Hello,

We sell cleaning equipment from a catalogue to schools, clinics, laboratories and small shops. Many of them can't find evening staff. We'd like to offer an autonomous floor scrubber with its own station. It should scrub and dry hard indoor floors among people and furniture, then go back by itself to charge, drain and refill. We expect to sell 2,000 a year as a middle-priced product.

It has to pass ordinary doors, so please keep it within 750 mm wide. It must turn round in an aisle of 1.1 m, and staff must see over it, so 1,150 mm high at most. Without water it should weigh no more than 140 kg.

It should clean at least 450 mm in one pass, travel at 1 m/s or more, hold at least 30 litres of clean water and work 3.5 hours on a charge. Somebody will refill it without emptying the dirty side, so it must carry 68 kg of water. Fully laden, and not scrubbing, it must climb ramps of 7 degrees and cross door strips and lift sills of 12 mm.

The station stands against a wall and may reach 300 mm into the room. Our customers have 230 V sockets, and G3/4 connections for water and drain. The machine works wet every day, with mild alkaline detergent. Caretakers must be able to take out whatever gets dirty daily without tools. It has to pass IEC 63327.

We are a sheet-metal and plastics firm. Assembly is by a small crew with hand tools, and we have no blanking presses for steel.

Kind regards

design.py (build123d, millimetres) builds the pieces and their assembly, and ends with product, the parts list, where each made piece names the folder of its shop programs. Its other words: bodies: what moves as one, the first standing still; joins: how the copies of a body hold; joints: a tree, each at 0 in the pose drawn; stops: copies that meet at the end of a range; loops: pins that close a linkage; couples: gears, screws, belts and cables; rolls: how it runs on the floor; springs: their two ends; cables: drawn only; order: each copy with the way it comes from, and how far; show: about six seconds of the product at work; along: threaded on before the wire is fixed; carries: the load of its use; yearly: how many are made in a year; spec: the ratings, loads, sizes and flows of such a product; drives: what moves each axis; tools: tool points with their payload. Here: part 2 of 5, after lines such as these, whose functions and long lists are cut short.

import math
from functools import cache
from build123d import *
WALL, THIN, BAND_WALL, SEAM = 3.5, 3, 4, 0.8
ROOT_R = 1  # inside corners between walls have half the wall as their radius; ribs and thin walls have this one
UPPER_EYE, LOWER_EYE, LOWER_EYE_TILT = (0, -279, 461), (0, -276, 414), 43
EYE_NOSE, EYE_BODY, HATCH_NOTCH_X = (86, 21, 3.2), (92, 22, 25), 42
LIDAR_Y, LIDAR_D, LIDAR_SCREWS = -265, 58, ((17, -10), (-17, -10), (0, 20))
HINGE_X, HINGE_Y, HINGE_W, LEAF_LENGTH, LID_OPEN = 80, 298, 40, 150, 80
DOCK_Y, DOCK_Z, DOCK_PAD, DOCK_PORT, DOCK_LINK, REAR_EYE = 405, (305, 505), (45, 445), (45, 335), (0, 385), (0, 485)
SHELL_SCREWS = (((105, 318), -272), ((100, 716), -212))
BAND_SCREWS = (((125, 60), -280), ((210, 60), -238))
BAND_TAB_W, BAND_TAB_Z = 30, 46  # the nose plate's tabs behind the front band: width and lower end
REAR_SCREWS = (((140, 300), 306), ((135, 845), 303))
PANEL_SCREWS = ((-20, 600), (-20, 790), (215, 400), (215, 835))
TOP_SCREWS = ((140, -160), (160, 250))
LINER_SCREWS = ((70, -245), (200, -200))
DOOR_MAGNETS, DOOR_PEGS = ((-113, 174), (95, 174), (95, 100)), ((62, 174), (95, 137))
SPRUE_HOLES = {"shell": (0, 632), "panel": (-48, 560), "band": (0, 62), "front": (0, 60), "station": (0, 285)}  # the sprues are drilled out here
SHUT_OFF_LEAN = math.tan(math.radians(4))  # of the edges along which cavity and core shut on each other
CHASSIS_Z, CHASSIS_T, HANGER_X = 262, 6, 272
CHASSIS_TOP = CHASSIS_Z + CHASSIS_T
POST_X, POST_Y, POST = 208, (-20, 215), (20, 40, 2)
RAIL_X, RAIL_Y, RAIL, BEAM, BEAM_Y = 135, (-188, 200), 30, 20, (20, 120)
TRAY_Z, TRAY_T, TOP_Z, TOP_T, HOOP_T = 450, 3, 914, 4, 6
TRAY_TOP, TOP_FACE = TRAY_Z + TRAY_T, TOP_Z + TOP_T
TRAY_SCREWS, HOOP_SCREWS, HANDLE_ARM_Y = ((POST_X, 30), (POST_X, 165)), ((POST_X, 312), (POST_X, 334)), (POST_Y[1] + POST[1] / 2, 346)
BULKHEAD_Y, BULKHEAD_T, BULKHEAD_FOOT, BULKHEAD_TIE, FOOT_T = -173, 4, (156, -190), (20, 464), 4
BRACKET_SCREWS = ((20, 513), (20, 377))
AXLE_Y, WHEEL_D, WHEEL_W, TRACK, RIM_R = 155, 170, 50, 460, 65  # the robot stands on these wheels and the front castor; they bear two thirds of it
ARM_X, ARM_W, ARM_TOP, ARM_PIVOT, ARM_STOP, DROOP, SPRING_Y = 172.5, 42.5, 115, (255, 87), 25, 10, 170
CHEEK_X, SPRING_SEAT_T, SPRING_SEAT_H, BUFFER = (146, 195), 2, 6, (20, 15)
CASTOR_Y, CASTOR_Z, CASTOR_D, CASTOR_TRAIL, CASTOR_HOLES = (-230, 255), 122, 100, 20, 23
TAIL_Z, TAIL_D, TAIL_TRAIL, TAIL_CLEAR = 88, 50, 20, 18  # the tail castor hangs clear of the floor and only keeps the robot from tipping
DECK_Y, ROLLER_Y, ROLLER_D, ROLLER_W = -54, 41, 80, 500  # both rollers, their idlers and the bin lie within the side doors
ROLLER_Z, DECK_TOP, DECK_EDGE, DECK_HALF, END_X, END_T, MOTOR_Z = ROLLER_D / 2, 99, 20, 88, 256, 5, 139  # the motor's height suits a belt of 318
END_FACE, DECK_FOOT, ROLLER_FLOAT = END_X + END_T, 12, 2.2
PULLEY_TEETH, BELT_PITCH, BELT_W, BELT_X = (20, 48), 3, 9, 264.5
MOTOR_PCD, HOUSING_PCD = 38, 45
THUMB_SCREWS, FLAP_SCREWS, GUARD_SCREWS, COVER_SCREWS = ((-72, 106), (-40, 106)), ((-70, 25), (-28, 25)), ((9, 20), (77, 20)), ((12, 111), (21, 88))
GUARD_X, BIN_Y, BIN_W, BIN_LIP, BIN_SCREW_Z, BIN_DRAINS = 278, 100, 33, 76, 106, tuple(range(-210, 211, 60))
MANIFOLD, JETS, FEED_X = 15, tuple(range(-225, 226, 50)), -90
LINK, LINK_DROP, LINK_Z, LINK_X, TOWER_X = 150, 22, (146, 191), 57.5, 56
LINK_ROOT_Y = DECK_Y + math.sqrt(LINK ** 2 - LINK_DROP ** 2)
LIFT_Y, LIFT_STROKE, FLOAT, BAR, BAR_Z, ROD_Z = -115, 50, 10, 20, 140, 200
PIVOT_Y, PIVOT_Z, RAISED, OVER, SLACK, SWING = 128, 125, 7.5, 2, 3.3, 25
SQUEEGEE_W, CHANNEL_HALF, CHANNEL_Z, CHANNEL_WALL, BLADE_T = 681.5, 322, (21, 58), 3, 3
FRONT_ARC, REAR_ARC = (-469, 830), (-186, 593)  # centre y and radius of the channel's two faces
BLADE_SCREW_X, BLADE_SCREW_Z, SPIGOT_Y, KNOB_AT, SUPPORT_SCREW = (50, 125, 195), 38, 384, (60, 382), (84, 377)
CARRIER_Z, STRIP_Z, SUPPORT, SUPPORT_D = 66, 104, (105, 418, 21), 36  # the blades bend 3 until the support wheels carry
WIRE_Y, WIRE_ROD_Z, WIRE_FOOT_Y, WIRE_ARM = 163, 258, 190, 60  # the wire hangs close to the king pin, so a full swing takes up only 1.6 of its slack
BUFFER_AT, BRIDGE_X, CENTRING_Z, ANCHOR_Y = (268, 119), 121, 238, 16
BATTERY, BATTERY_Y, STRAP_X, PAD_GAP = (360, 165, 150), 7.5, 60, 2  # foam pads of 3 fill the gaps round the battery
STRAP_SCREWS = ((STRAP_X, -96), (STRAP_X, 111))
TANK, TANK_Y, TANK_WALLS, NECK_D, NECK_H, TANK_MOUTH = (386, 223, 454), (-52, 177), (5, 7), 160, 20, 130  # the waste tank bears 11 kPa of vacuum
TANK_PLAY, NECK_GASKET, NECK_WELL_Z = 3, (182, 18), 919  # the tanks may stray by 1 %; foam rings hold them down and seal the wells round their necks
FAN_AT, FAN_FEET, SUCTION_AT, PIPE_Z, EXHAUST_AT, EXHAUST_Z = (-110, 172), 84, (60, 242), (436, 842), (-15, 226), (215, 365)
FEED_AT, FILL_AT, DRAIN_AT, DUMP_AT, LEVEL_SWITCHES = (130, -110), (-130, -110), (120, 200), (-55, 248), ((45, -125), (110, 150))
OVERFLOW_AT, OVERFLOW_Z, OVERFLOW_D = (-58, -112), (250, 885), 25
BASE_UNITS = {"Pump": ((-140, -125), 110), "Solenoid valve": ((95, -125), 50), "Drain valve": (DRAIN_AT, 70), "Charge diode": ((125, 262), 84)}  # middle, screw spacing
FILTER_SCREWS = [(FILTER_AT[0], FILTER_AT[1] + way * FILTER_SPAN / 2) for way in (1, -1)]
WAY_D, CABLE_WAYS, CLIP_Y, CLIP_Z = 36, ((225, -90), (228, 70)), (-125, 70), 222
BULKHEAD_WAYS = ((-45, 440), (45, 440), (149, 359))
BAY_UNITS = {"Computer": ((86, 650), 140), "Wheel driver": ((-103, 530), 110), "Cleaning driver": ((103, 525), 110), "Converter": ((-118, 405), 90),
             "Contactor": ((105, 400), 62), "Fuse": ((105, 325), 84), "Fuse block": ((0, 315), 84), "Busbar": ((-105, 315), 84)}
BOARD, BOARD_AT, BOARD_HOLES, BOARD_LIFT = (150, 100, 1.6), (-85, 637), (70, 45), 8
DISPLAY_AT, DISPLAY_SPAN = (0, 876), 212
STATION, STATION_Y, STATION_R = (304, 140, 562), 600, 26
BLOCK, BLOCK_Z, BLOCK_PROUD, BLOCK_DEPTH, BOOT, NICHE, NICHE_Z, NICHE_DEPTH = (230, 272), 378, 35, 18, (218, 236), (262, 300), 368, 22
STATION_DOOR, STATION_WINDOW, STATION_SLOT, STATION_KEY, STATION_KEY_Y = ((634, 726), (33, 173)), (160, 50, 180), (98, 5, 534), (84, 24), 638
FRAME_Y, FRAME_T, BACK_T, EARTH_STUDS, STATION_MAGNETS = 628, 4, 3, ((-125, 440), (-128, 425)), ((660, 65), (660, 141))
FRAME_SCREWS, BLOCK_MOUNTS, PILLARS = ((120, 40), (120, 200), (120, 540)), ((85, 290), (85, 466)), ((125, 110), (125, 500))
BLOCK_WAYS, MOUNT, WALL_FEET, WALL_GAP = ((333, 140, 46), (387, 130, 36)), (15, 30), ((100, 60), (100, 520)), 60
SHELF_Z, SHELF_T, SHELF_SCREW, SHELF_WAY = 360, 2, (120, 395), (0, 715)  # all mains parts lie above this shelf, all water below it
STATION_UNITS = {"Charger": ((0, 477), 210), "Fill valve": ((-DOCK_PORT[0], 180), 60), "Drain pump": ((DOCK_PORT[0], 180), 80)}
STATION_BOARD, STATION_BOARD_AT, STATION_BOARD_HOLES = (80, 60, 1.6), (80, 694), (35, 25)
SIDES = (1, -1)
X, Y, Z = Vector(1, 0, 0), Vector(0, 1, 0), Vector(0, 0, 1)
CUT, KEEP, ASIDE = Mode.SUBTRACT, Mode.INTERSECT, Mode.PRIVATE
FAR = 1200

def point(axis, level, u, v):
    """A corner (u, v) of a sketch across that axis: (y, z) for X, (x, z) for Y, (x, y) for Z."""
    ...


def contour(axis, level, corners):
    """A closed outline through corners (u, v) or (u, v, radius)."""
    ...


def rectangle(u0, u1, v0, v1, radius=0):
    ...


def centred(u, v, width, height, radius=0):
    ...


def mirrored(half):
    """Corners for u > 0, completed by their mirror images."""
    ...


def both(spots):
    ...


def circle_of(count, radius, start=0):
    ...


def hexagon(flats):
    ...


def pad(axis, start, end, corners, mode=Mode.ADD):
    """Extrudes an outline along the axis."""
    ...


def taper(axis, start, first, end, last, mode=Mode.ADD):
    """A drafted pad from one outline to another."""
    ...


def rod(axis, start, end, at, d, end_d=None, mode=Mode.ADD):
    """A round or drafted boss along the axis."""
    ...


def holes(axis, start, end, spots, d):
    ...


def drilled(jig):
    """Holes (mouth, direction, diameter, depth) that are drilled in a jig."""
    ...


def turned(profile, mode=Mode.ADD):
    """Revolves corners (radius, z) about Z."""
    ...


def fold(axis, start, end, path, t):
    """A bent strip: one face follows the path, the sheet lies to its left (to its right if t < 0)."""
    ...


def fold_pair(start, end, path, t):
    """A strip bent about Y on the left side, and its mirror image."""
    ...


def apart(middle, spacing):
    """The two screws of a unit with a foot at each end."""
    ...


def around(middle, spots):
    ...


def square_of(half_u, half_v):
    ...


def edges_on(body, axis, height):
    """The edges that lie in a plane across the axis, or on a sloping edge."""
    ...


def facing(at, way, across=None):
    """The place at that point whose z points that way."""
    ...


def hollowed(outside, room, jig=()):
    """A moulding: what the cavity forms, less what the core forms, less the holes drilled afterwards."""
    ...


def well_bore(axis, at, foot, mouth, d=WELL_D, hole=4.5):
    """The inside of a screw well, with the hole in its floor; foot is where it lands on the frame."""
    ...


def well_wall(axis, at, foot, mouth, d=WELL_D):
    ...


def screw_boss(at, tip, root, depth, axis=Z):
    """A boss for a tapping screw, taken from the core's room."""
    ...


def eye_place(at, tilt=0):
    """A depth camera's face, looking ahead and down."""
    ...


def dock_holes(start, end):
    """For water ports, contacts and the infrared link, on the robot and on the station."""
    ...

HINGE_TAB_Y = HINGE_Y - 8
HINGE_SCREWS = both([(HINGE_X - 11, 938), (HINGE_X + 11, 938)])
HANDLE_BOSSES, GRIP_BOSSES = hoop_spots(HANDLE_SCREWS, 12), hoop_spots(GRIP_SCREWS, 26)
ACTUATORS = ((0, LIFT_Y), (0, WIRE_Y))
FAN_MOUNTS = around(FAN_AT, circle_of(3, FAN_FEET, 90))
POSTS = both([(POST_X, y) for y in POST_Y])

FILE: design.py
def make_chassis_plate():
    (front, front_y), (rear, rear_y) = SHELL_SCREWS[0], REAR_SCREWS[0]
    with BuildPart() as plate:
        pad(Z, CHASSIS_Z, CHASSIS_TOP, mirrored([(45, -290, 10), (45, -258, 4), (175, -258, 20), (240, -195, 20), (258, -120, 20), (258, 215, 30), (215, 276, 20), (172, 292, 20), (80, 292, 8), (70, 264, 8)]))
        for side in SIDES:
            fold(X, side * (front[0] - 15), side * (front[0] + 15), [(-250, CHASSIS_Z), (front_y, CHASSIS_Z), (front_y, front[1] + 12)], -CHASSIS_T)
            fold(X, side * (rear[0] - 15), side * (rear[0] + 15), [(285, CHASSIS_Z), (rear_y, CHASSIS_Z), (rear_y, rear[1] + 12)], CHASSIS_T)
        for front_edge, rear_edge, foot in ((-126, -100, 166), (50, 110, 166), (80, 110, 90)):  # the doors' magnets cling here
            fold_pair(front_edge, rear_edge, [(250, CHASSIS_TOP), (HANGER_X, CHASSIS_TOP), (HANGER_X, foot)], -CHASSIS_T)
        holes(X, -HANGER_X, HANGER_X, DOOR_PEGS, 5.5)
        holes(Y, front_y, front_y + CHASSIS_T, both([front]), 4)
        holes(Y, rear_y, rear_y - CHASSIS_T, both([rear]), 4)
        for spots, d in ((both(LINER_SCREWS), 4.5), (around((0, LIDAR_Y), LIDAR_SCREWS), 3.4), ([(0, LIDAR_Y)], 14), (ACTUATORS, 24), ([(0, PIVOT_Y)], 18),
                         ([s for at in ACTUATORS for s in apart(at, 64)] + both([BULKHEAD_FOOT]), 5), ([s for unit in BASE_UNITS.values() for s in apart(*unit)] + FILTER_SCREWS, 4),
                         ([*FAN_MOUNTS, *STRAP_SCREWS], 6), (both([(ARM_X, SPRING_Y)]), 6.6), (both(CABLE_WAYS), WAY_D), ([EXHAUST_AT], 52), ([OVERFLOW_AT], OVERFLOW_D + 7)):
            holes(Z, CHASSIS_Z, CHASSIS_TOP, spots, d)
    return plate.part


def make_nose_plate():
    with BuildPart() as plate:
        pad(Z, CASTOR_Z, CASTOR_Z + CHASSIS_T, mirrored([(90, -282, 10), (96, -266, 4), (160, -266, 10), (182, -224, 4), (232, -224, 5), (232, -202, 5)]))
        fold(X, -140, 140, [(-210, CASTOR_Z), (RAIL_Y[0], CASTOR_Z), (RAIL_Y[0], CHASSIS_Z)], CHASSIS_T)
        for at, face in BAND_SCREWS:
            for side in SIDES:
                fold(X, side * (at[0] - BAND_TAB_W / 2), side * (at[0] + BAND_TAB_W / 2), [(face + 20, CASTOR_Z + CHASSIS_T), (face, CASTOR_Z + CHASSIS_T), (face, BAND_TAB_Z)], CHASSIS_T)
            holes(Y, face, face + CHASSIS_T, both([at]), 12)
        holes(Z, CASTOR_Z, CASTOR_Z + CHASSIS_T, around((0, CASTOR_Y[0]), square_of(CASTOR_HOLES, CASTOR_HOLES)), 6)
        holes(Y, RAIL_Y[0], RAIL_Y[0] - CHASSIS_T, both([(80, CASTOR_Z + 48)]), 24)
    return plate.part


def make_rear_bridge():
    with BuildPart() as bridge:
        fold(Y, CASTOR_Y[1] - 37, CASTOR_Y[1] + 37, [(-BRIDGE_X, CHASSIS_Z), (-BRIDGE_X, TAIL_Z), (BRIDGE_X, TAIL_Z), (BRIDGE_X, CHASSIS_Z)], CHASSIS_T)
        holes(Z, TAIL_Z, TAIL_Z + CHASSIS_T, around((0, CASTOR_Y[1]), square_of(CASTOR_HOLES, CASTOR_HOLES)), 6)
        holes(X, -BRIDGE_X, BRIDGE_X, [BUFFER_AT], 6)
    return bridge.part


LINK_ROOTS = [(LINK_ROOT_Y, z + LINK_DROP) for z in LINK_Z]
BRACKET_Z = PIVOT_Z + 21


def make_centre_bracket():
    with BuildPart() as bracket:
        fold(Y, 56, 152, [(-TOWER_X, CHASSIS_Z), (-TOWER_X, BRACKET_Z), (TOWER_X, BRACKET_Z), (TOWER_X, CHASSIS_Z)], 4)
        pad(X, -FAR, FAR, rectangle(0, 100, 100, BRACKET_Z + 10), CUT)
        holes(X, -TOWER_X, TOWER_X, LINK_ROOTS, 8)
        holes(Z, BRACKET_Z, BRACKET_Z + 4, [(0, PIVOT_Y)], 18)
    return bracket.part


def make_spring_anchor():
    eye = ANCHOR_Y - 0.7
    with BuildPart() as tab:
        pad(X, -1, 1, [(eye - 32, CHASSIS_Z), (eye - 16, CENTRING_Z - 4, 5), (eye + 4.5, CENTRING_Z - 4, 3.5), (eye + 4.5, CENTRING_Z + 4, 3.5), (eye - 4, CENTRING_Z + 4, 2), (eye - 4, CHASSIS_Z)])
        holes(X, -1, 1, [(eye, CENTRING_Z)], 3)  # the centring spring hooks in here
    return tab.part


ARM_PINS = (ARM_PIVOT, (ARM_PIVOT[0] + ARM_STOP, ARM_PIVOT[1]))


def pivot_cheek(d):
    y, foot = ARM_PIVOT[0], ARM_PIVOT[1] - 13
    with BuildPart() as cheek:
        pad(X, 0, 4, [(y - 12, foot, 8), (y + 36, foot, 8), (y + 36, 190, 30), (y + 25, CHASSIS_Z), (y - 30, CHASSIS_Z), (y - 12, 190, 30)])
        holes(X, 0, 4, ARM_PINS, d)
    return cheek.part


def make_inner_cheek():
    return pivot_cheek(8)


def make_outer_cheek():
    return pivot_cheek(10.1)


def box_tube(width, depth, wall, length):
    pad(Z, 0, length, centred(0, 0, width, depth, wall + 1))
    pad(Z, 0, length, centred(0, 0, width - 2 * wall, depth - 2 * wall, 1), CUT)


POST_LENGTH, RAIL_LENGTH, SIDE_BEAM_LENGTH, CROSS_BEAM_LENGTH = TOP_Z - CHASSIS_TOP, RAIL_Y[1] - RAIL_Y[0], POST_Y[1] - POST_Y[0] - POST[1], 2 * POST_X - BEAM - 6


def make_post():
    with BuildPart() as post:
        box_tube(*POST, POST_LENGTH)
        holes(X, 0, POST[0], [(0, z - CHASSIS_TOP) for _, z in PANEL_SCREWS], 6)
    return post.part


def make_rail():
    with BuildPart() as rail:
        box_tube(RAIL, RAIL, 2, RAIL_LENGTH)
    return rail.part


def make_side_beam():
    with BuildPart() as beam:
        box_tube(BEAM, BEAM, 2, SIDE_BEAM_LENGTH)
        holes(X, 0, BEAM, [(0, y - POST_Y[0] - POST[1] / 2) for _, y in TRAY_SCREWS], 7)
    return beam.part


HANDLE_ARM_LENGTH = HANDLE_ARM_Y[1] - HANDLE_ARM_Y[0]


def make_handle_arm():
    with BuildPart() as arm:
        box_tube(BEAM, BEAM, 2, HANDLE_ARM_LENGTH)
        holes(X, 0, BEAM, [(0, y - HANDLE_ARM_Y[0]) for _, y in HOOP_SCREWS], 7)
    return arm.part


def make_cross_beam():
    with BuildPart() as beam:
        box_tube(BEAM, BEAM, 2, CROSS_BEAM_LENGTH)
    return beam.part


def make_battery_tray():
    half_x, half_y, top = BATTERY[0] / 2 + PAD_GAP + 2, BATTERY[1] / 2 + PAD_GAP + 2, 25
    with BuildPart() as tray:
        fold(X, 6 - half_x, half_x - 6, [(-half_y, top), (-half_y, 0), (half_y, 0), (half_y, top)], 2)
        fold(Y, 6 - half_y, half_y - 6, [(-half_x, top), (-half_x, 0), (half_x, 0), (half_x, top)], 2)
        holes(Z, 0, 2, square_of(120, 45), 12)  # plug welds
    return tray.part


STRAP_Z = CHASSIS_TOP + 2 + BATTERY[2] + PAD_GAP


def make_battery_strap():
    (x, front), (_, rear), top = *STRAP_SCREWS, STRAP_Z
    with BuildPart() as strap:
        fold(X, x - 15, x + 15, [(front - 10, CHASSIS_TOP), (front + 16, CHASSIS_TOP), (front + 16, top), (rear - 16, top), (rear - 16, CHASSIS_TOP), (rear + 10, CHASSIS_TOP)], 2)
        holes(Z, CHASSIS_TOP, CHASSIS_TOP + 2, STRAP_SCREWS, 6.6)
    return strap.part


def make_tank_tray():
    front, rear = BULKHEAD_Y + BULKHEAD_T, TANK_Y[1] + TANK[1] / 2 + TANK_PLAY + TRAY_T
    with BuildPart() as tray:
        pad(Z, TRAY_Z, TRAY_TOP, mirrored([(196, front + 9, 40), (196, 8, 3), (218, 8, 5), (218, 187, 5), (196, 187, 3), (196, rear - 9, 40)]))
        fold(X, -130, 130, [(front, TRAY_Z + 32), (front, TRAY_Z), (rear, TRAY_Z), (rear, TRAY_Z + 32)], TRAY_T)
        holes(Z, TRAY_Z, TRAY_TOP, both(TRAY_SCREWS), 5.5)
        holes(Z, TRAY_Z, TRAY_TOP, (FAN_AT, SUCTION_AT), 62)
        holes(Z, TRAY_Z, TRAY_TOP, (FEED_AT, FILL_AT, DRAIN_AT, DUMP_AT, *LEVEL_SWITCHES), 40)
        holes(Z, TRAY_Z, TRAY_TOP, [OVERFLOW_AT], 46)
        holes(Y, front, front + TRAY_T, both([BULKHEAD_TIE]), 3)
    return tray.part


def make_top_plate():
    (front, front_y), (rear, rear_y) = SHELL_SCREWS[1], REAR_SCREWS[1]
    with BuildPart() as plate:
        pad(Z, TOP_Z, TOP_FACE, mirrored([(135, front_y + 9, 10), (174, -163, 20), (218, -46, 20), (219, HANDLE_ARM_Y[1], 4), (197, HANDLE_ARM_Y[1], 4), (197, 276, 6),
                                          (160, rear_y - 9, 5), (112, rear_y - 9, 3), (112, HINGE_TAB_Y - 9, 3)]))
        fold(X, -118, 118, [(front_y + 20, TOP_FACE), (front_y, TOP_FACE), (front_y, front[1] - 14)], TOP_T)
        for side in SIDES:
            fold(X, side * (rear[0] - 15), side * (rear[0] + 15), [(rear_y - 20, TOP_FACE), (rear_y, TOP_FACE), (rear_y, rear[1] - 12)], -TOP_T)
            fold(X, side * (HINGE_X - HINGE_W / 2), side * (HINGE_X + HINGE_W / 2), [(HINGE_TAB_Y - 20, TOP_Z), (HINGE_TAB_Y, TOP_Z), (HINGE_TAB_Y, 947)], TOP_T)
        holes(Y, front_y, front_y + TOP_T, both([front]) + apart(DISPLAY_AT, DISPLAY_SPAN), 4)
        holes(Y, front_y, front_y + TOP_T, both([(45, 790)]), 56)
        holes(Y, rear_y, rear_y - TOP_T, both([rear]), 4)
        holes(Y, HINGE_TAB_Y, HINGE_TAB_Y - TOP_T, HINGE_SCREWS, 4)
        for spots, d in (([(0, y) for y in TANK_Y], NECK_GASKET[0] + 4), (POSTS, 9), (both(HOOP_SCREWS), 5.5), (both(TOP_SCREWS), 4)):
            holes(Z, TOP_Z, TOP_FACE, spots, d)
    return plate.part


def make_handle_hoop():
    with BuildPart() as hoop:
        pad(Z, TOP_FACE, TOP_FACE + HOOP_T, mirrored([(219, 303, 4), (219, 348, 90), (183, 422, 90), (60, 448, 300)]))
        pad(Z, TOP_FACE, TOP_FACE + HOOP_T, mirrored([(195, 280), (195, 344, 70), (166, 397, 70), (56, 420, 270)]), CUT)
        for spots, d in ((both(HOOP_SCREWS), 5.5), (HANDLE_BOSSES + GRIP_BOSSES, 4.5)):
            holes(Z, TOP_FACE, TOP_FACE + HOOP_T, spots, d)
    return hoop.part


BOARD_SCREWS = around(BOARD_AT, square_of(*BOARD_HOLES))


def make_bulkhead():
    back = BULKHEAD_Y + BULKHEAD_T
    with BuildPart() as wall:
        fold(X, -168, 168, [(back - 34, CHASSIS_TOP), (back, CHASSIS_TOP), (back, 698), (back - 36, 698)], BULKHEAD_T)
        fold(Z, CHASSIS_TOP + 12, 686, [(-180, back - 42), (-180, back), (180, back), (180, back - 42)], -BULKHEAD_T)
        holes(Z, CHASSIS_TOP, CHASSIS_TOP + BULKHEAD_T, both([BULKHEAD_FOOT]), 5.5)
        for spots, d in (([s for unit in BAY_UNITS.values() for s in apart(*unit)] + both(BRACKET_SCREWS), 4), (both([BULKHEAD_TIE]), 3.4), (BOARD_SCREWS, 3),
                         (BULKHEAD_WAYS, WAY_D)):
            holes(Y, BULKHEAD_Y, back, spots, d)
    return wall.part


def eye_screws(place, lift=0):
    """The two screws in a camera's back, their heads so far behind it."""
    return [place * Pos(side * 22, 0, -EYE_BODY[2] - lift) * Rot(180, 0, 0) for side in SIDES]


def camera_bracket(place, foot_z, shelf_z, t):
    """Runs from the bulkhead along a shelf to the camera's back."""
    back = Plane(place).offset(-EYE_BODY[2] - 2)
    slant = back.y_dir * math.copysign(1, back.origin.Z - shelf_z)
    knee, tip = back.origin + slant * ((shelf_z - back.origin.Z) / slant.Z), back.origin + slant * 10
    with BuildPart() as bracket:
        fold(X, -32, 32, [(BULKHEAD_Y, foot_z + math.copysign(11, foot_z - shelf_z)), (BULKHEAD_Y, shelf_z), (knee.Y, knee.Z), (tip.Y, tip.Z)], t)
        holes(Y, BULKHEAD_Y, BULKHEAD_Y - 2, both([(BRACKET_SCREWS[0][0], foot_z)]), 4.5)
        drilled([(at.position, Plane(at).z_dir, 3.4, 3) for at in eye_screws(place, -0.5)])
    return bracket.part


def make_upper_camera_bracket():
    return camera_bracket(eye_place(UPPER_EYE), BRACKET_SCREWS[0][1], 492, -2)


def make_lower_camera_bracket():
    return camera_bracket(eye_place(LOWER_EYE, LOWER_EYE_TILT), BRACKET_SCREWS[1][1], 398, 2)


# ---------------------------------------------------------------- drive arms

def make_drive_arm():
    half, (pivot_y, pivot_z), foot = ARM_W / 2, ARM_PIVOT, ARM_TOP - 46
    with BuildPart() as arm:
        fold(Y, AXLE_Y - 22, pivot_y + 38, [(-half, foot), (-half, ARM_TOP), (half, ARM_TOP), (half, foot)], -4)
        pad(X, -half, half, [(AXLE_Y - 22, ARM_TOP + 1), (AXLE_Y - 22, foot, 12), (pivot_y + 38, foot, 8), (pivot_y + 38, ARM_TOP + 1)], KEEP)
        holes(X, -half, half, [ARM_PIVOT], 12)
        holes(Z, ARM_TOP - 4, ARM_TOP, [(0, SPRING_Y)], 6)
        with BuildSketch(Plane.YZ):
            with Locations((AXLE_Y, WHEEL_D / 2)):
                Circle(8.1)
                Rectangle(20, 13.2, mode=KEEP)  # keys the motor's axle
            drooped = Vector(ARM_STOP, 0).rotate(Axis.Z, -DROOP)
            with Locations((pivot_y + (ARM_STOP + drooped.X) / 2, pivot_z + 0.75 + drooped.Y / 2)):
                SlotCenterToCenter(0.5 - drooped.Y, 11, rotation=90 - DROOP / 2)  # the stop screw ends the droop here
        extrude(amount=half, both=True, mode=CUT)
    return arm.part


AXLE_SPACER = (22, 2.5, ARM_W - 8)


def make_axle_spacer():
    d, wall, length = AXLE_SPACER
    with BuildPart() as spacer:
        turned(rectangle(d / 2 - wall, d / 2, 0, length))
    return spacer.part


SPRING_POST = (16, CHASSIS_Z - ARM_TOP - 2 * SPRING_SEAT_H - BUFFER[1], 16)  # diameter, length, depth of thread
SEAT_STEPS, SEAT_BORE = ((34, 0, SPRING_SEAT_T), (23.4, SPRING_SEAT_T, SPRING_SEAT_H)), 6.5


def make_spring_post():
    d, length, depth = SPRING_POST
    with BuildPart() as post:
        rod(Z, 0, length, (0, 0), d)
        turned([(0, 0), (3, 0), (3, depth), (2.5, depth), (2.5, depth + 2), (0, depth + 3.5)], CUT)
    return post.part


def make_spring_seat():
    with BuildPart() as seat:
        stepped(SEAT_STEPS)
        holes(Z, 0, SPRING_SEAT_H, [(0, 0)], SEAT_BORE)
    return seat.part


def coil(outer, wire, length):
    with BuildPart() as spring:
        turned(rectangle(outer / 2 - wire, outer / 2, 0, length))
    return spring.part


# Springs: outside diameter, wire, fitted length
WHEEL_SPRING, DECK_SPRING, CENTRING_SPRING = (32, 4, CHASSIS_Z - ARM_TOP - 2 * SPRING_SEAT_T), (19, 2.5, ROD_Z - 2 - BAR_Z - BAR / 2), (12, 1.4, 72)


def make_wheel_spring():
    return coil(*WHEEL_SPRING)


def make_deck_spring():
    return coil(*DECK_SPRING)


def make_centring_spring():
    return coil(*CENTRING_SPRING)


# y counts from the deck's middle. The left end drives the rear roller; turned half round, the same pieces drive the front one.

DRIVE_AT, IDLER_AT, MOTOR_AT = (ROLLER_Y, ROLLER_Z), (-ROLLER_Y, ROLLER_Z), (0, MOTOR_Z)
MOTOR_SCREWS, HOUSING_SCREWS = around(MOTOR_AT, circle_of(4, MOTOR_PCD / 2, 45)), around(DRIVE_AT, circle_of(3, HOUSING_PCD / 2, 90))
PULLEY_R = [teeth * BELT_PITCH / math.pi / 2 - 0.38 for teeth in PULLEY_TEETH]


def make_deck_housing():
    rear, lip, ledge = BIN_Y + BIN_W / 2 + 2.5, BIN_Y - BIN_W / 2 - 2.5, DECK_FOOT - 2
    with BuildPart() as housing:  # its rear is the runner of the debris bin
        fold(X, -END_X, END_X, [(-DECK_HALF, DECK_EDGE), (-DECK_HALF, DECK_TOP), (rear, DECK_TOP), (rear, ledge), (lip, ledge), (lip, ledge + 13)], -2)
        holes(Z, ledge, DECK_FOOT, [(x, BIN_Y) for x in BIN_DRAINS], 10)
    return housing.part

def make_end_plate():
    tip, soffit = -BIN_Y - 12, DECK_TOP - 2
    with BuildPart() as plate:  # roller and bin slide out under its arm
        pad(X, END_X, END_FACE, [(tip, soffit, 3), (0, soffit, 44), (0, DECK_FOOT, 4), (DECK_HALF, DECK_FOOT, 6), (DECK_HALF, 103, 4), (46, 103, 8), (30, MOTOR_Z + 34, 28),
                                 (-30, MOTOR_Z + 34, 28), (-42, 116, 8), (tip, 116, 5)])
        for spots, d in (([DRIVE_AT], 22), (HOUSING_SCREWS, 4.5), ([*THUMB_SCREWS, *GUARD_SCREWS, (-BIN_Y, BIN_SCREW_Z)], 5), (COVER_SCREWS, 4),
                         ([MOTOR_AT], 23.6), (MOTOR_SCREWS, 5.5)):  # the motor shifts 0.75 each way to tension the belt
            holes(X, END_X, END_FACE, spots, d)
    return plate.part


def make_idler_plate():
    with BuildPart() as plate:
        pad(X, END_FACE, END_FACE + 3, [(-81, 17, 4), (-4, 17, 4), (-4, 58, 20), (-30, 114, 6), (-81, 114, 4)])
        for spots, d in ((THUMB_SCREWS, 5.5), ([IDLER_AT], 6.6), (FLAP_SCREWS, 3)):
            holes(X, END_FACE, END_FACE + 3, spots, d)
    return plate.part


def make_splash_flap():
    with BuildPart() as flap:
        pad(X, END_FACE + 3, END_FACE + 6, [(-80, 16, 3), (-18, 10, 3), (-18, 32, 3), (-80, 32, 3)])
        holes(X, END_FACE + 3, END_FACE + 6, FLAP_SCREWS, 3.4)
    return flap.part


def make_flap_strip():
    with BuildPart() as strip:
        pad(X, END_FACE + 6, END_FACE + 8, rectangle(-79, -19, 19, 32, 3))
        holes(X, END_FACE + 6, END_FACE + 8, FLAP_SCREWS, 3.4)
    return strip.part


def make_deck_guard():
    outer = GUARD_X + 2
    with BuildPart() as guard:
        pad(X, GUARD_X, outer, rectangle(2, 151, 11, 46, 6))
        holes(X, GUARD_X, outer, GUARD_SCREWS, 5.5)
        holes(X, GUARD_X, outer, [(34, 26), (106, 26)], 14)
        holes(X, GUARD_X, outer, [(142, 20)], 9)
    return guard.part


def belt_loop(small, large):
    """The outline round both pulleys at these radii, as corners with radii."""
    motor, drive = Vector(*MOTOR_AT), Vector(*DRIVE_AT)
    along = (drive - motor).normalized()
    lean = math.asin((large - small) / (drive - motor).length)
    far, near = large * math.tan(math.pi / 4 + lean / 2), small * math.tan(math.pi / 4 - lean / 2)
    corners = [(drive + along * large + Z.cross(along) * far * side, large) for side in SIDES] + [(motor - along * small - Z.cross(along) * near * side, small) for side in SIDES]
    return [(spot.X, spot.Y, radius) for spot, radius in corners]


def belt_cover_form():
    face = BELT_X + BELT_W + 3.5
    with BuildPart() as outside:
        taper(X, END_FACE - 1, belt_loop(27, 30), face, belt_loop(26.6, 29.6))
        fillet(edges_on(outside, X, face), 3)
        for spot in COVER_SCREWS:
            well_bore(X, spot, END_FACE, face + 1)
    with BuildPart() as room:
        taper(X, END_FACE - 2, belt_loop(25, 28), face - 2, belt_loop(24.6, 27.6))
        for spot in COVER_SCREWS:
            well_wall(X, spot, END_FACE - 0.5, face)
        fillet(edges_on(room, X, face - 2), 1)
        pad(X, END_X - 40, END_FACE, centred(0, 90, 400, 400))
    return outside.part, room.part


def make_belt_cover():
    return hollowed(*belt_cover_form())


def make_deck_tower():
    front, slot = LIFT_Y - DECK_Y - 20, BAR / 2 + 0.15
    with BuildPart() as tower:
        fold(Y, front, 17, [(-TOWER_X, LINK_Z[1] + 14), (-TOWER_X, DECK_TOP), (TOWER_X, DECK_TOP), (TOWER_X, LINK_Z[1] + 14)], 4)
        pad(X, -TOWER_X, TOWER_X, [(front, DECK_TOP - 1), (front, BAR_Z - slot, 2), (front + 36, BAR_Z - slot, 1), (front + 36, BAR_Z + slot, 1), (front, BAR_Z + slot, 2), (front, BAR_Z + 24, 4),
                                   (-24, BAR_Z + 28, 8), (-14, LINK_Z[1] + 14, 10), (17, LINK_Z[1] + 14, 10), (17, DECK_TOP - 1)], KEEP)
        holes(X, -TOWER_X, TOWER_X, [(0, z) for z in LINK_Z], 8)
    return tower.part


def make_deck_link():
    with BuildPart() as link:
        with BuildSketch(Plane.YZ):
            with Locations((LINK / 2, 0)):
                SlotCenterToCenter(LINK, 24)
        extrude(amount=6)
        holes(X, 0, 6, [(0, 0), (LINK, 0)], 12)
    return link.part


def make_float_bar():
    with BuildPart() as bar:
        pad(Z, -TOWER_X, TOWER_X, centred(0, 0, BAR, BAR))
        holes(X, -BAR, BAR, [(0, 0)], 10.2)
    return bar.part


MANIFOLD_LENGTH = 480


def make_manifold():
    with BuildPart() as tube:
        box_tube(MANIFOLD, MANIFOLD, 2, MANIFOLD_LENGTH)
        holes(X, 0, -MANIFOLD, [(0, MANIFOLD_LENGTH / 2 + x) for x in JETS], 1.2)
        holes(X, 0, MANIFOLD, [(0, MANIFOLD_LENGTH / 2 + FEED_X)], 4)
    return tube.part


BIN_DRAIN_D, BIN_GATE = 3, Vector(BIN_DRAINS[4], BIN_Y, DECK_FOOT)
BIN_JIG = [(BIN_GATE - Z, Z, BIN_DRAIN_D, 4)]  # one drain takes the sprue away, so that the floor slides clean


def debris_bin_form():
    top, front, rear = DECK_TOP - 4, BIN_Y - BIN_W / 2, BIN_Y + BIN_W / 2

    def plan(inset):
        return rectangle(inset - END_FACE - 2, END_X - 3 - inset, front + inset, rear - inset, 5 - inset)

    with BuildPart() as outside:  # a drawer as wide as the rollers, which slides out through the right door
        taper(Z, DECK_FOOT, plan(1.5), top + 1, plan(0))
        taper(Z, top - 2, rectangle(-END_FACE - 17, -END_FACE - 1, front + 5.5, rear - 5.5), top + 1, rectangle(-END_FACE - 17.1, -END_FACE - 1, front + 5.4, rear - 5.4))  # finger pull
        taper(Z, top - 14, centred(-END_FACE - 16, BIN_Y, 1.6, BIN_W - 12), top - 1, centred(-END_FACE - 16, BIN_Y, 1.9, BIN_W - 11.5))
        pad(Z, top, BIN_SCREW_Z + 10, centred(-END_FACE, BIN_Y, 10, BIN_W))
        holes(Z, DECK_FOOT - 1, DECK_FOOT + 3, [(x, BIN_Y) for x in BIN_DRAINS if x != BIN_GATE.X], BIN_DRAIN_D)
    with BuildPart() as room:
        pad(Z, top, top + 50, centred(0, BIN_Y, FAR, 400))
        taper(Z, top - 1, rectangle(-END_FACE - 3.1, -END_FACE, BIN_Y - 10, BIN_Y + 10), BIN_SCREW_Z + 8, rectangle(-END_FACE - 2.85, -END_FACE - 0.35, BIN_Y - 9.6, BIN_Y + 9.6), CUT)  # tab for the thumb screw
        pad(X, -END_FACE - 4, 1 - END_FACE, [(BIN_Y - 2.7, BIN_SCREW_Z - 2.7, 2.5), (BIN_Y + 2.7, BIN_SCREW_Z - 2.7, 2.5), (BIN_Y + 2.9, BIN_SCREW_Z + 9), (BIN_Y - 2.9, BIN_SCREW_Z + 9)])
        taper(Z, DECK_FOOT + 2, plan(3.5), top + 1, plan(2.02))
        flare = 2 * (top + 1 - BIN_LIP) * SHUT_OFF_LEAN
        taper(Z, BIN_LIP, centred(0, front, ROLLER_W - 6, 20), top + 1, centred(0, front, ROLLER_W - 6 + flare, 20 + flare))  # the roller throws grit in here
    return outside.part, room.part


def make_debris_bin():
    return hollowed(*debris_bin_form(), BIN_JIG)


# Turned pieces: (diameter, start z, end z) steps from z = 0 upward; z points out of the deck
SHAFT_FOOT, HEX_FLATS = 202, 22
SHAFT_STEPS = ((16, 22, 30), (12.01, 30, 54), (11.98, 54, 72.5))
HOUSING_FOOT, HOUSING_STEPS, HOUSING_BORES = 229, ((36, 0, 22), (54, 22, 27)), ((17, 0, 2), (22, 2, 3), (27.99, 3, 27))  # the V-ring's lip runs on its end
STUB_FOOT, STUB_STEPS = 237, ((12.01, 0, 9), (16, 9, 24))
HUB_FOOT, HUB_STEPS, HUB_BORES = 228, ((39.8, 0, 18),), ((20, 0, 10), (27.95, 10, 18))
KING_PIN_FOOT, KING_PIN_STEPS, CLIP_GROOVE = PIVOT_Z - 11, ((30, 0, 30.8), (15.95, 30.8, 162)), (12, 155.2, 156.55)
LEAD_IN = 0.4


def stepped(steps, mode=Mode.ADD):
    """Revolves the steps of a shaft, or of a bore, with a lead-in at both ends."""
    lead = -LEAD_IN if mode == Mode.ADD else LEAD_IN
    (first, start, _), (last, _, end) = steps[0], steps[-1]
    flank = [(d / 2, z) for d, *span in steps for z in span][1:-1]
    turned([(0, start), (first / 2 + lead, start), (first / 2, start + LEAD_IN), *flank, (last / 2, end - LEAD_IN), (last / 2 + lead, end), (0, end)], mode)


def make_drive_shaft():
    with BuildPart() as shaft:
        stepped(((30, 0, SHAFT_STEPS[0][1]), *SHAFT_STEPS))
        pad(Z, 0, 100, hexagon(HEX_FLATS), KEEP)
    return shaft.part


def make_bearing_housing():
    with BuildPart() as housing:
        stepped(HOUSING_STEPS)
        stepped(HOUSING_BORES, CUT)  # seats for two 6001 bearings
        holes(Z, *HOUSING_STEPS[1][1:], circle_of(3, HOUSING_PCD / 2, 90), 4)
    return housing.part


STUB_THREAD = 12


def make_idler_stub():
    with BuildPart() as stub:
        stepped(STUB_STEPS)  # seat for a 6001 bearing
        end = STUB_STEPS[-1][2]
        turned([(0, end), (3, end), (3, end - STUB_THREAD), (2.5, end - STUB_THREAD), (2.5, end - STUB_THREAD - 3), (0, end - STUB_THREAD - 4.5)], CUT)
    return stub.part


def make_idler_hub():
    with BuildPart() as hub:
        stepped(HUB_STEPS)
        stepped(HUB_BORES, CUT)
    return hub.part


# ---------------------------------------------------------------- squeegee

EAR_X, STRIP_W, PIVOT_BUSH = 42.5, 53, (14, 74)


def make_king_pin():
    with BuildPart() as pin:
        stepped(KING_PIN_STEPS)
        turned(rectangle(CLIP_GROOVE[0] / 2, 9, *CLIP_GROOVE[1:]), CUT)  # for a DIN 6799 clip
        holes(X, -20, 20, [(0, PIVOT_Z - KING_PIN_FOOT)], PIVOT_BUSH[0])
        holes(Y, -20, 20, [(0, CENTRING_Z - KING_PIN_FOOT)], 6)
    return pin.part


def make_squeegee_arm():
    (x, y), rear, half = KNOB_AT, KNOB_AT[1] + 16, STRIP_W / 2
    with BuildPart() as arm:
        fold(Y, PIVOT_Y - 14, PIVOT_Y + 14, [(-EAR_X, PIVOT_Z + 13), (-EAR_X, STRIP_Z), (EAR_X, STRIP_Z), (EAR_X, PIVOT_Z + 13)], 5)
        fold(X, -half, half, [(PIVOT_Y, STRIP_Z + 5), (327, STRIP_Z + 5), (327, CARRIER_Z + 5), (345, CARRIER_Z + 5)], -5)
        slot = [(x + 3.3, rear, 1), (x + 3.3, y - 3.3, 3.3), (x - 3.3, y - 3.3, 3.3), (x - 3.3, rear, 1)]  # open to the rear: a squeegee that catches is pulled off the arm
        pad(Z, CARRIER_Z, CARRIER_Z + 5, mirrored([(55, 337, 15), (x + 14, 356, 15), (x + 14, rear, 4), *slot, (25, rear, 5), (25, 359, 20)]))
        holes(X, 0, EAR_X, [(PIVOT_Y, PIVOT_Z)], 10.1)
        holes(X, 0, -EAR_X, [(PIVOT_Y, PIVOT_Z)], 8)
        holes(Z, STRIP_Z, STRIP_Z + 5, [(0, WIRE_FOOT_Y)], 5.5)
    return arm.part


def make_support_bracket():
    (wheel_x, wheel_y, wheel_z), (x, y), top = SUPPORT, SUPPORT_SCREW, CARRIER_Z + 5
    with BuildPart() as bracket:  # the wheels stay on the squeegee
        fold(Y, wheel_y - 13, wheel_y + 13, [(-wheel_x, wheel_z - 10), (-wheel_x, top), (wheel_x, top), (wheel_x, wheel_z - 10)], -5)
        for side in SIDES:
            pad(Z, CARRIER_Z, top, [(side * x - 8, y - 9, 6), (side * x + 8, y - 9, 6), (side * x + 8, wheel_y), (side * x - 8, wheel_y)])
        holes(Z, CARRIER_Z, top, both([SUPPORT_SCREW]), 5.5)
        holes(X, -wheel_x, wheel_x, [(wheel_y, wheel_z)], 6)
    return bracket.part


def crescent(inset, low, high):
    """The channel's plan between its two arcs, with draft."""
    lean = lambda z: inset + 0.5 * (z - CHANNEL_Z[0]) / (CHANNEL_Z[1] - CHANNEL_Z[0])
    rod(Z, low, high, (0, REAR_ARC[0]), 2 * (REAR_ARC[1] - lean(low)), 2 * (REAR_ARC[1] - lean(high)))
    rod(Z, low, high, (0, FRONT_ARC[0]), 2 * (FRONT_ARC[1] + lean(low)), 2 * (FRONT_ARC[1] + lean(high)), CUT)


def channel_form():
    low, high = CHANNEL_Z
    with BuildPart() as outside:
        crescent(0, low - 2, high)
        chamfer(outside.edges().group_by(Axis.Z)[-1], 1.2)
        span = lambda z: centred(0, 350, 2 * CHANNEL_HALF + (low + high - 2 * z) * SHUT_OFF_LEAN, 200)  # the die shuts on the open ends, so they lean
        taper(Z, low - 3, span(low - 3), high + 1, span(high + 1), KEEP)
        rod(Z, high - 1, high + 36, (0, SPIGOT_Y), 38.4, 37.4)  # for a 38 mm hose cuff
        for spot in both([KNOB_AT, SUPPORT_SCREW]):
            rod(Z, high - 1, CARRIER_Z, spot, 12.4, 12)
            rod(Z, high, CARRIER_Z, spot, 3.6, 4, CUT)
        taper(Z, low - 2, centred(0, sum(REAR_ARC) - 1, 27, 2.6), low + 6, centred(0, sum(REAR_ARC) - 1, 26, 2.5))  # land for the gate
    with BuildPart() as room:
        crescent(CHANNEL_WALL, low - 3, high - CHANNEL_WALL)
        rod(Z, low, high + 37, (0, SPIGOT_Y), 33.8, 32.2)
        pad(Z, -50, low, centred(0, 350, FAR, 400))
    return outside.part, room.part


def blade_screws(arc, way):
    """Places on the channel's front (way -1) or rear face (way 1), z pointing out of it."""
    radius = arc[1] - way * 0.17
    return [facing(Vector(0, arc[0], BLADE_SCREW_Z) + (out := Vector(x, math.sqrt(radius ** 2 - x * x), 0)), out * way) for x, in both([(x,) for x in BLADE_SCREW_X])]


FRONT_BLADE_SCREWS, REAR_BLADE_SCREWS = blade_screws(FRONT_ARC, -1), blade_screws(REAR_ARC, 1)


def screw_holes(places, d, depth):
    return [(at.position + Plane(at).z_dir, -Plane(at).z_dir, d, depth + 1) for at in places]


CHANNEL_JIG = [*screw_holes(FRONT_BLADE_SCREWS + REAR_BLADE_SCREWS, 3.4, 6), *((point(Z, CARRIER_Z, *at), -Z, d, 14) for spot, d in ((KNOB_AT, 6), (SUPPORT_SCREW, 5)) for at in both([spot]))]


def make_squeegee_channel():
    return hollowed(*channel_form(), CHANNEL_JIG)


# Rolled strips: centre y, inner radius, thickness, half span, lower and upper edge
BLADE_TOP, SEAT = CHANNEL_Z[1] - CHANNEL_WALL, CHANNEL_WALL + 0.5
FRONT_BLADE = (FRONT_ARC[0], FRONT_ARC[1] + SEAT, BLADE_T, CHANNEL_HALF + 2, 0, BLADE_TOP)
REAR_BLADE = (REAR_ARC[0], REAR_ARC[1] - SEAT - BLADE_T, BLADE_T, SQUEEGEE_W / 2, 0, BLADE_TOP)
FRONT_STRAP = (FRONT_ARC[0], FRONT_BLADE[1] + BLADE_T, 3, 288, 26, 50)
REAR_STRAP = (REAR_ARC[0], REAR_BLADE[1] - 3, 3, 288, 26, 50)
NOTCH, NOTCH_ANGLES = (6, 9), (-12.5, -9, -5.5, -2, 2, 5.5, 9, 12.5)


def rolled_strip(centre, radius, t, half, low, high):
    angle = math.degrees(math.asin(half / (radius + t)))
    section = Face(contour(X, 0, rectangle(centre + radius, centre + radius + t, low, high)))
    spindle = Axis((0, centre, 0), Z)
    revolve(section.rotate(spindle, -angle), spindle, 2 * angle)


def make_front_blade():
    with BuildPart() as blade:
        rolled_strip(*FRONT_BLADE)
        drilled(screw_holes(FRONT_BLADE_SCREWS, 3.4, 9))
        notch = pad(Y, FRONT_ARC[0] + FRONT_ARC[1], FRONT_ARC[0] + FRONT_ARC[1] + 10, rectangle(-NOTCH[0] / 2, NOTCH[0] / 2, -1, NOTCH[1]), ASIDE)
        add([notch.rotate(Axis((0, FRONT_ARC[0], 0), Z), angle) for angle in NOTCH_ANGLES], mode=CUT)
    return blade.part


def make_rear_blade():
    with BuildPart() as blade:
        rolled_strip(*REAR_BLADE)
        drilled(screw_holes(REAR_BLADE_SCREWS, 3.4, 9))
    return blade.part


def make_front_strap():
    with BuildPart() as strap:
        rolled_strip(*FRONT_STRAP)
        drilled(screw_holes(FRONT_BLADE_SCREWS, 3, 11))
    return strap.part


def make_rear_strap():
    with BuildPart() as strap:
        rolled_strip(*REAR_STRAP)
        drilled(screw_holes(REAR_BLADE_SCREWS, 3, 11))
    return strap.part


# ---------------------------------------------------------------- tanks and docking

def tank_body(inset):
    """A tank about its own middle, so far inside its mould; its neck is still shut."""
    (length, width, height), grow = TANK, 0.38 * inset
    with BuildPart() as body:
        pad(Z, inset, height - inset, centred(0, 0, length - 2 * inset, width - 2 * inset, 55 - inset))
        fillet(body.edges().filter_by(Plane.XY), 20 - inset)
        for z in (120, 230, 340):  # stiffening beads
            for side in SIDES:
                face = side * (width / 2 - inset)
                taper(Y, face + side, centred(0, z, 264 + grow, 58 + grow, 28 + grow / 2), face - side * 6, centred(0, z, 228 + grow, 22 + grow, 10 + grow / 2), CUT)
        neck, top = NECK_D / 2 - inset, height - inset
        turned([(0, top - 1), (neck + 12, top - 1), (neck + 12, top), (neck, top, 3 + inset), (neck, top + NECK_H, 8 - inset), (0, top + NECK_H)])
    return body.part


def tank_ports(middle):
    ports = [*((at, 50) for at in (FAN_AT, SUCTION_AT)), (OVERFLOW_AT, 32), *((at, 25) for at in (FEED_AT, FILL_AT, DRAIN_AT, DUMP_AT)), *((at, 22) for at in LEVEL_SWITCHES)]
    return [(Vector(x, y - middle, 0), Z, d, 10) for (x, y), d in ports if abs(y - middle) < TANK[1] / 2]


TANK_JIGS = [tank_ports(y) for y in TANK_Y]


def tank(wall, jig):
    with BuildPart() as shell:
        add(tank_body(0))
        add(tank_body(wall), mode=CUT)
        holes(Z, TANK[2], TANK[2] + NECK_H, [(0, 0)], TANK_MOUTH)
        drilled(jig)
    return shell.part


def make_clean_tank():
    return tank(TANK_WALLS[0], TANK_JIGS[0])


def make_waste_tank():
    return tank(TANK_WALLS[1], TANK_JIGS[1])


PLUG_D, GASKET_D, GASKET_T = 122, 133, 8  # the mouth squeezes the foam by 27 %


def tank_cap_form():
    with BuildPart() as outside:
        rod(Z, -15, 3, (0, 0), NECK_D + 0.6, NECK_D)
        taper(Z, 2, centred(0, 0, 110, 3, 1), 11, centred(0, 0, 108, 2.4, 1))
        fillet(outside.edges(Select.NEW), ROOT_R)
    with BuildPart() as room:
        pad(Z, -40, 0, centred(0, 0, 400, 400))
        turned([(PLUG_D / 2 - 2.8, 0), (PLUG_D / 2, 0), (PLUG_D / 2 - 0.3, -14), (PLUG_D / 2 - 2.5, -14)], CUT)
        fillet(edges_on(room, Z, 0).filter_by(GeomType.CIRCLE), THIN / 2)
    return outside.part, room.part


def make_tank_cap():
    return hollowed(*tank_cap_form())


def make_cap_gasket():
    with BuildPart() as gasket:
        turned(rectangle(PLUG_D / 2, GASKET_D / 2, 0, GASKET_T))
    return gasket.part


def make_standpipe():
    with BuildPart() as pipe:
        turned(rectangle(18, 20, 0, PIPE_Z[1] - PIPE_Z[0]))
    return pipe.part


def make_overflow_pipe():
    with BuildPart() as pipe:  # vents the clean tank, and leads too much water out under the chassis
        turned(rectangle(OVERFLOW_D / 2 - 2, OVERFLOW_D / 2, 0, OVERFLOW_Z[1] - OVERFLOW_Z[0]))
    return pipe.part


# Docked, the ports' heads meet the nozzles' flanges, and the sprung contacts are pressed in by 8
CONTACT_STEPS, PORT_THREAD, PORT_BORE = ((8, -20, 0), (40, 0, 4)), 30, 15
PORT_TAIL = ((19, -46, -22), (PORT_THREAD, -22, 0))  # for a hose of bore 19 and its clip; thread M30x1.5
PORT_STEPS, PORT_MOUTH = (*PORT_TAIL, (44, 0, 14)), ((38, 14), (22, 0), (22, -17))  # the cone catches a nozzle that is 9 off
NOZZLE_STEPS, NOZZLE_TIP, NOZZLE_GROOVE = (*PORT_TAIL, (38, 0, 4), (21.8, 4, 29)), (18.6, 33), (18.6, 24, 26.7)


def make_charging_contact():
    with BuildPart() as contact:
        stepped(CONTACT_STEPS)
    return contact.part


def make_water_port():
    (mouth, face), *seat = PORT_MOUTH
    with BuildPart() as port:
        stepped(PORT_STEPS)
        stepped(((PORT_BORE, PORT_TAIL[0][1], face),), CUT)
        turned([(0, face), (mouth / 2 + LEAD_IN, face), (mouth / 2, face - LEAD_IN), *((d / 2, z) for d, z in seat), (0, seat[-1][1])], CUT)
    return port.part


def make_water_nozzle():
    (d, _, shoulder), (tip, end) = NOZZLE_STEPS[-1], NOZZLE_TIP
    with BuildPart() as nozzle:
        stepped(NOZZLE_STEPS)
        turned([(0, shoulder - 1), (d / 2, shoulder - 1), (d / 2, shoulder), (tip / 2, end - LEAD_IN), (tip / 2 - LEAD_IN, end), (0, end)])
        turned(rectangle(NOZZLE_GROOVE[0] / 2, d, *NOZZLE_GROOVE[1:]), CUT)  # for an O-ring 18x2
        stepped(((PORT_BORE, PORT_TAIL[0][1], end),), CUT)
    return nozzle.part


def circuit_board(size, screws):
    with BuildPart() as board:
        pad(Z, 0, size[2], centred(0, 0, *size[:2]))
        holes(Z, 0, size[2], square_of(*screws), 3.2)
    return board.part


def make_controller_board():
    return circuit_board(BOARD, BOARD_HOLES)


def make_station_board():
    return circuit_board(STATION_BOARD, STATION_BOARD_HOLES)


# ---------------------------------------------------------------- station

STATION_BACK, NICHE_Y, BLOCK_Y = STATION_Y + STATION[1], STATION_Y + NICHE_DEPTH, STATION_Y - BLOCK_PROUD
DOOR_SEAT, BLOCK_SEAT, FRAME_FACE, BACK_Y = STATION[0] / 2 - 2.4, NICHE_Y - MOUNT[1], FRAME_Y + FRAME_T, (STATION_BACK - 3 - BACK_T, STATION_BACK - 3)


def station_slide():
    """The side core for the service door's seat, its opening and the cable notch."""
    (front, rear), (low, high) = STATION_DOOR
    with BuildPart() as slide:
        taper(X, DOOR_SEAT, rectangle(front, rear, low, high, 2), 170, rectangle(front - 0.5, rear + 0.5, low - 0.5, high + 0.5, 2))
        taper(X, 140, rectangle(front + 14, rear - 8, low + 8, high - 8, 3), 160, rectangle(front + 13.5, rear - 7.5, low + 7.5, high - 7.5, 3))
        taper(X, 140, rectangle(rear - 21, rear - 9, 18, low + 12, 5), 170, rectangle(rear - 21.6, rear - 8.4, 17.4, low + 12, 5))
    return slide.part


def block_ways(start, end):
    """Openings behind the block, for its hoses and for its leads."""
    for z, width, height in BLOCK_WAYS:
        pad(Y, start, end, centred(0, z, width, height, 15), CUT)


def station_housing_form():
    width, _, height = STATION

    def box(inset):
        taper(Y, STATION_Y + inset, centred(0, height / 2, width - 3 - 2 * inset, height - 3 - 2 * inset, STATION_R - inset),
              STATION_BACK + 1 + inset, centred(0, height / 2, width - 2 * inset, height - 2 * inset, STATION_R - inset))

    def niche(grow):
        taper(Y, STATION_Y - 1, centred(0, NICHE_Z, NICHE[0] + 2 * grow, NICHE[1] + 2 * grow, 30 + grow), NICHE_Y + grow, centred(0, BLOCK_Z, BOOT[0] + 24 + 2 * grow, BOOT[1] + 24 + 2 * grow, 28 + grow), CUT)

    with BuildPart() as outside:
        box(0)
        fillet(outside.faces().sort_by(Axis.Y)[0].edges(), 8)
        niche(0)
        fillet(edges_on(outside, Y, NICHE_Y), WALL / 2)
        holes(Y, NICHE_Y - 1, NICHE_Y + 5, both(BLOCK_MOUNTS), 4.5)
        pad(Y, STATION_Y - 1, STATION_Y + 1.5, centred(0, STATION_WINDOW[2], *STATION_WINDOW[:2], 2), CUT)
        pad(Y, STATION_Y - 1, STATION_Y + 5, centred(0, STATION_SLOT[2], *STATION_SLOT[:2], STATION_SLOT[1] / 2), CUT)
        block_ways(STATION_Y, NICHE_Y + 6)
    with BuildPart() as room:
        box(WALL)
        fillet(room.faces().sort_by(Axis.Y)[0].edges(), 8 - WALL)
        niche(WALL)
        fillet(room.edges(Select.NEW), WALL / 2)
        fillet(edges_on(room, Y, NICHE_Y + WALL), 1.5 * WALL)
        for spot in both(FRAME_SCREWS):
            screw_boss(spot, FRAME_Y, STATION_Y + 1, FRAME_Y - STATION_Y - 5, Y)
        pad(Y, STATION_BACK, STATION_BACK + 50, centred(0, height / 2, FAR, FAR))
    return outside.part, room.part


STATION_JIG = [(Vector(0, STATION_KEY_Y, STATION[2] + 1), -Z, 8, 8), (point(Y, NICHE_Y - 36, *SPRUE_HOLES["station"]), Y, 10, 42)]


def make_station_housing():
    outside, room = station_housing_form()
    return hollowed(outside - station_slide(), room, STATION_JIG)


def contact_block_form():
    def box(inset):
        taper(Y, BLOCK_Y + inset, centred(0, BLOCK_Z, BLOCK[0] - 2 * inset, BLOCK[1] - 2 * inset, 24 - inset),
              BLOCK_Y + BLOCK_DEPTH + 1 + inset, centred(0, BLOCK_Z, BLOCK[0] + 0.8 - 2 * inset, BLOCK[1] + 0.8 - 2 * inset, 24.4 - inset))

    with BuildPart() as outside:  # it floats on four rubber mounts, so that the nozzles find the robot's ports
        box(0)
        fillet(outside.faces().sort_by(Axis.Y)[0].edges(), 5)
        dock_holes(BLOCK_Y - 1, BLOCK_Y + 5)
    with BuildPart() as room:
        box(WALL)
        fillet(room.faces().sort_by(Axis.Y)[0].edges(), 1.5)
        pad(Y, BLOCK_Y + BLOCK_DEPTH, NICHE_Y + 50, centred(0, BLOCK_Z, FAR, FAR))
    with BuildPart() as bosses:  # for heat-set inserts
        for spot in both(BLOCK_MOUNTS):
            rod(Y, BLOCK_SEAT, BLOCK_Y + 1, spot, 10, 10.5)
            rod(Y, BLOCK_SEAT, BLOCK_Y + WALL + 1, spot, 5.05, 4.65, CUT)
    return outside.part + bosses.part, room.part - bosses.part


BLOCK_JIG = [(Vector(0, BLOCK_Y - 1, DOCK_PAD[1]), Y, 16, WALL + 2)]  # the dock switch's hole takes the sprue away


def make_contact_block():
    return hollowed(*contact_block_form(), BLOCK_JIG)


def boot_form():
    seat = BLOCK_Y + WALL

    def box(inset):
        taper(Y, seat + inset, centred(0, BLOCK_Z, BOOT[0] - 2 * inset, BOOT[1] - 2 * inset, 22 - inset),
              NICHE_Y + 1 + inset, centred(0, BLOCK_Z, BOOT[0] + 2 - 2 * inset, BOOT[1] + 2 - 2 * inset, 23 - inset))

    with BuildPart() as outside:
        box(0)
    with BuildPart() as room:
        box(2)
        taper(Y, seat - 1, centred(0, BLOCK_Z, BOOT[0] - 24, BOOT[1] - 24, 10), seat + 3, centred(0, BLOCK_Z, BOOT[0] - 23.6, BOOT[1] - 23.6, 10.2))
        pad(Y, NICHE_Y, NICHE_Y + 50, centred(0, BLOCK_Z, FAR, FAR))
    return outside.part, room.part


def make_block_boot():
    return hollowed(*boot_form())


def make_station_door():
    (front, rear), (low, high) = STATION_DOOR
    with BuildPart() as door:
        pad(X, DOOR_SEAT, DOOR_SEAT + 2, rectangle(front + 0.6, rear - 0.6, low + 0.6, high - 0.6, 2))
        pad(X, DOOR_SEAT, DOOR_SEAT + 2, centred(front + 8, (low + high) / 2, 7, 38, 2), CUT)
    return door.part


def make_station_window():
    with BuildPart() as window:
        pad(Y, STATION_Y, STATION_Y + 1.5, centred(0, STATION_WINDOW[2], STATION_WINDOW[0] - 0.8, STATION_WINDOW[1] - 0.8, 2))
    return window.part


def make_station_frame():
    with BuildPart() as frame:
        pad(Y, FRAME_Y, FRAME_FACE, rectangle(-138, 138, 20, 552, 10))
        fold(Z, 50, 156, [(130, FRAME_Y), (DOOR_SEAT - 3, FRAME_Y), (DOOR_SEAT - 3, FRAME_Y + 40)], FRAME_T)  # the door's magnets cling here
        block_ways(FRAME_Y, FRAME_FACE)
        holes(Y, FRAME_Y, FRAME_FACE, both(FRAME_SCREWS), 4.5)
        holes(Y, FRAME_Y, FRAME_FACE, both([*PILLARS, SHELF_SCREW]) + [EARTH_STUDS[0]] + [s for unit in STATION_UNITS.values() for s in apart(*unit)], 4)
    return frame.part


STATION_BOARD_SCREWS, HOSE_WAYS = around(STATION_BOARD_AT, square_of(*STATION_BOARD_HOLES)), [STATION_UNITS[name][0] for name in ("Fill valve", "Drain pump")]
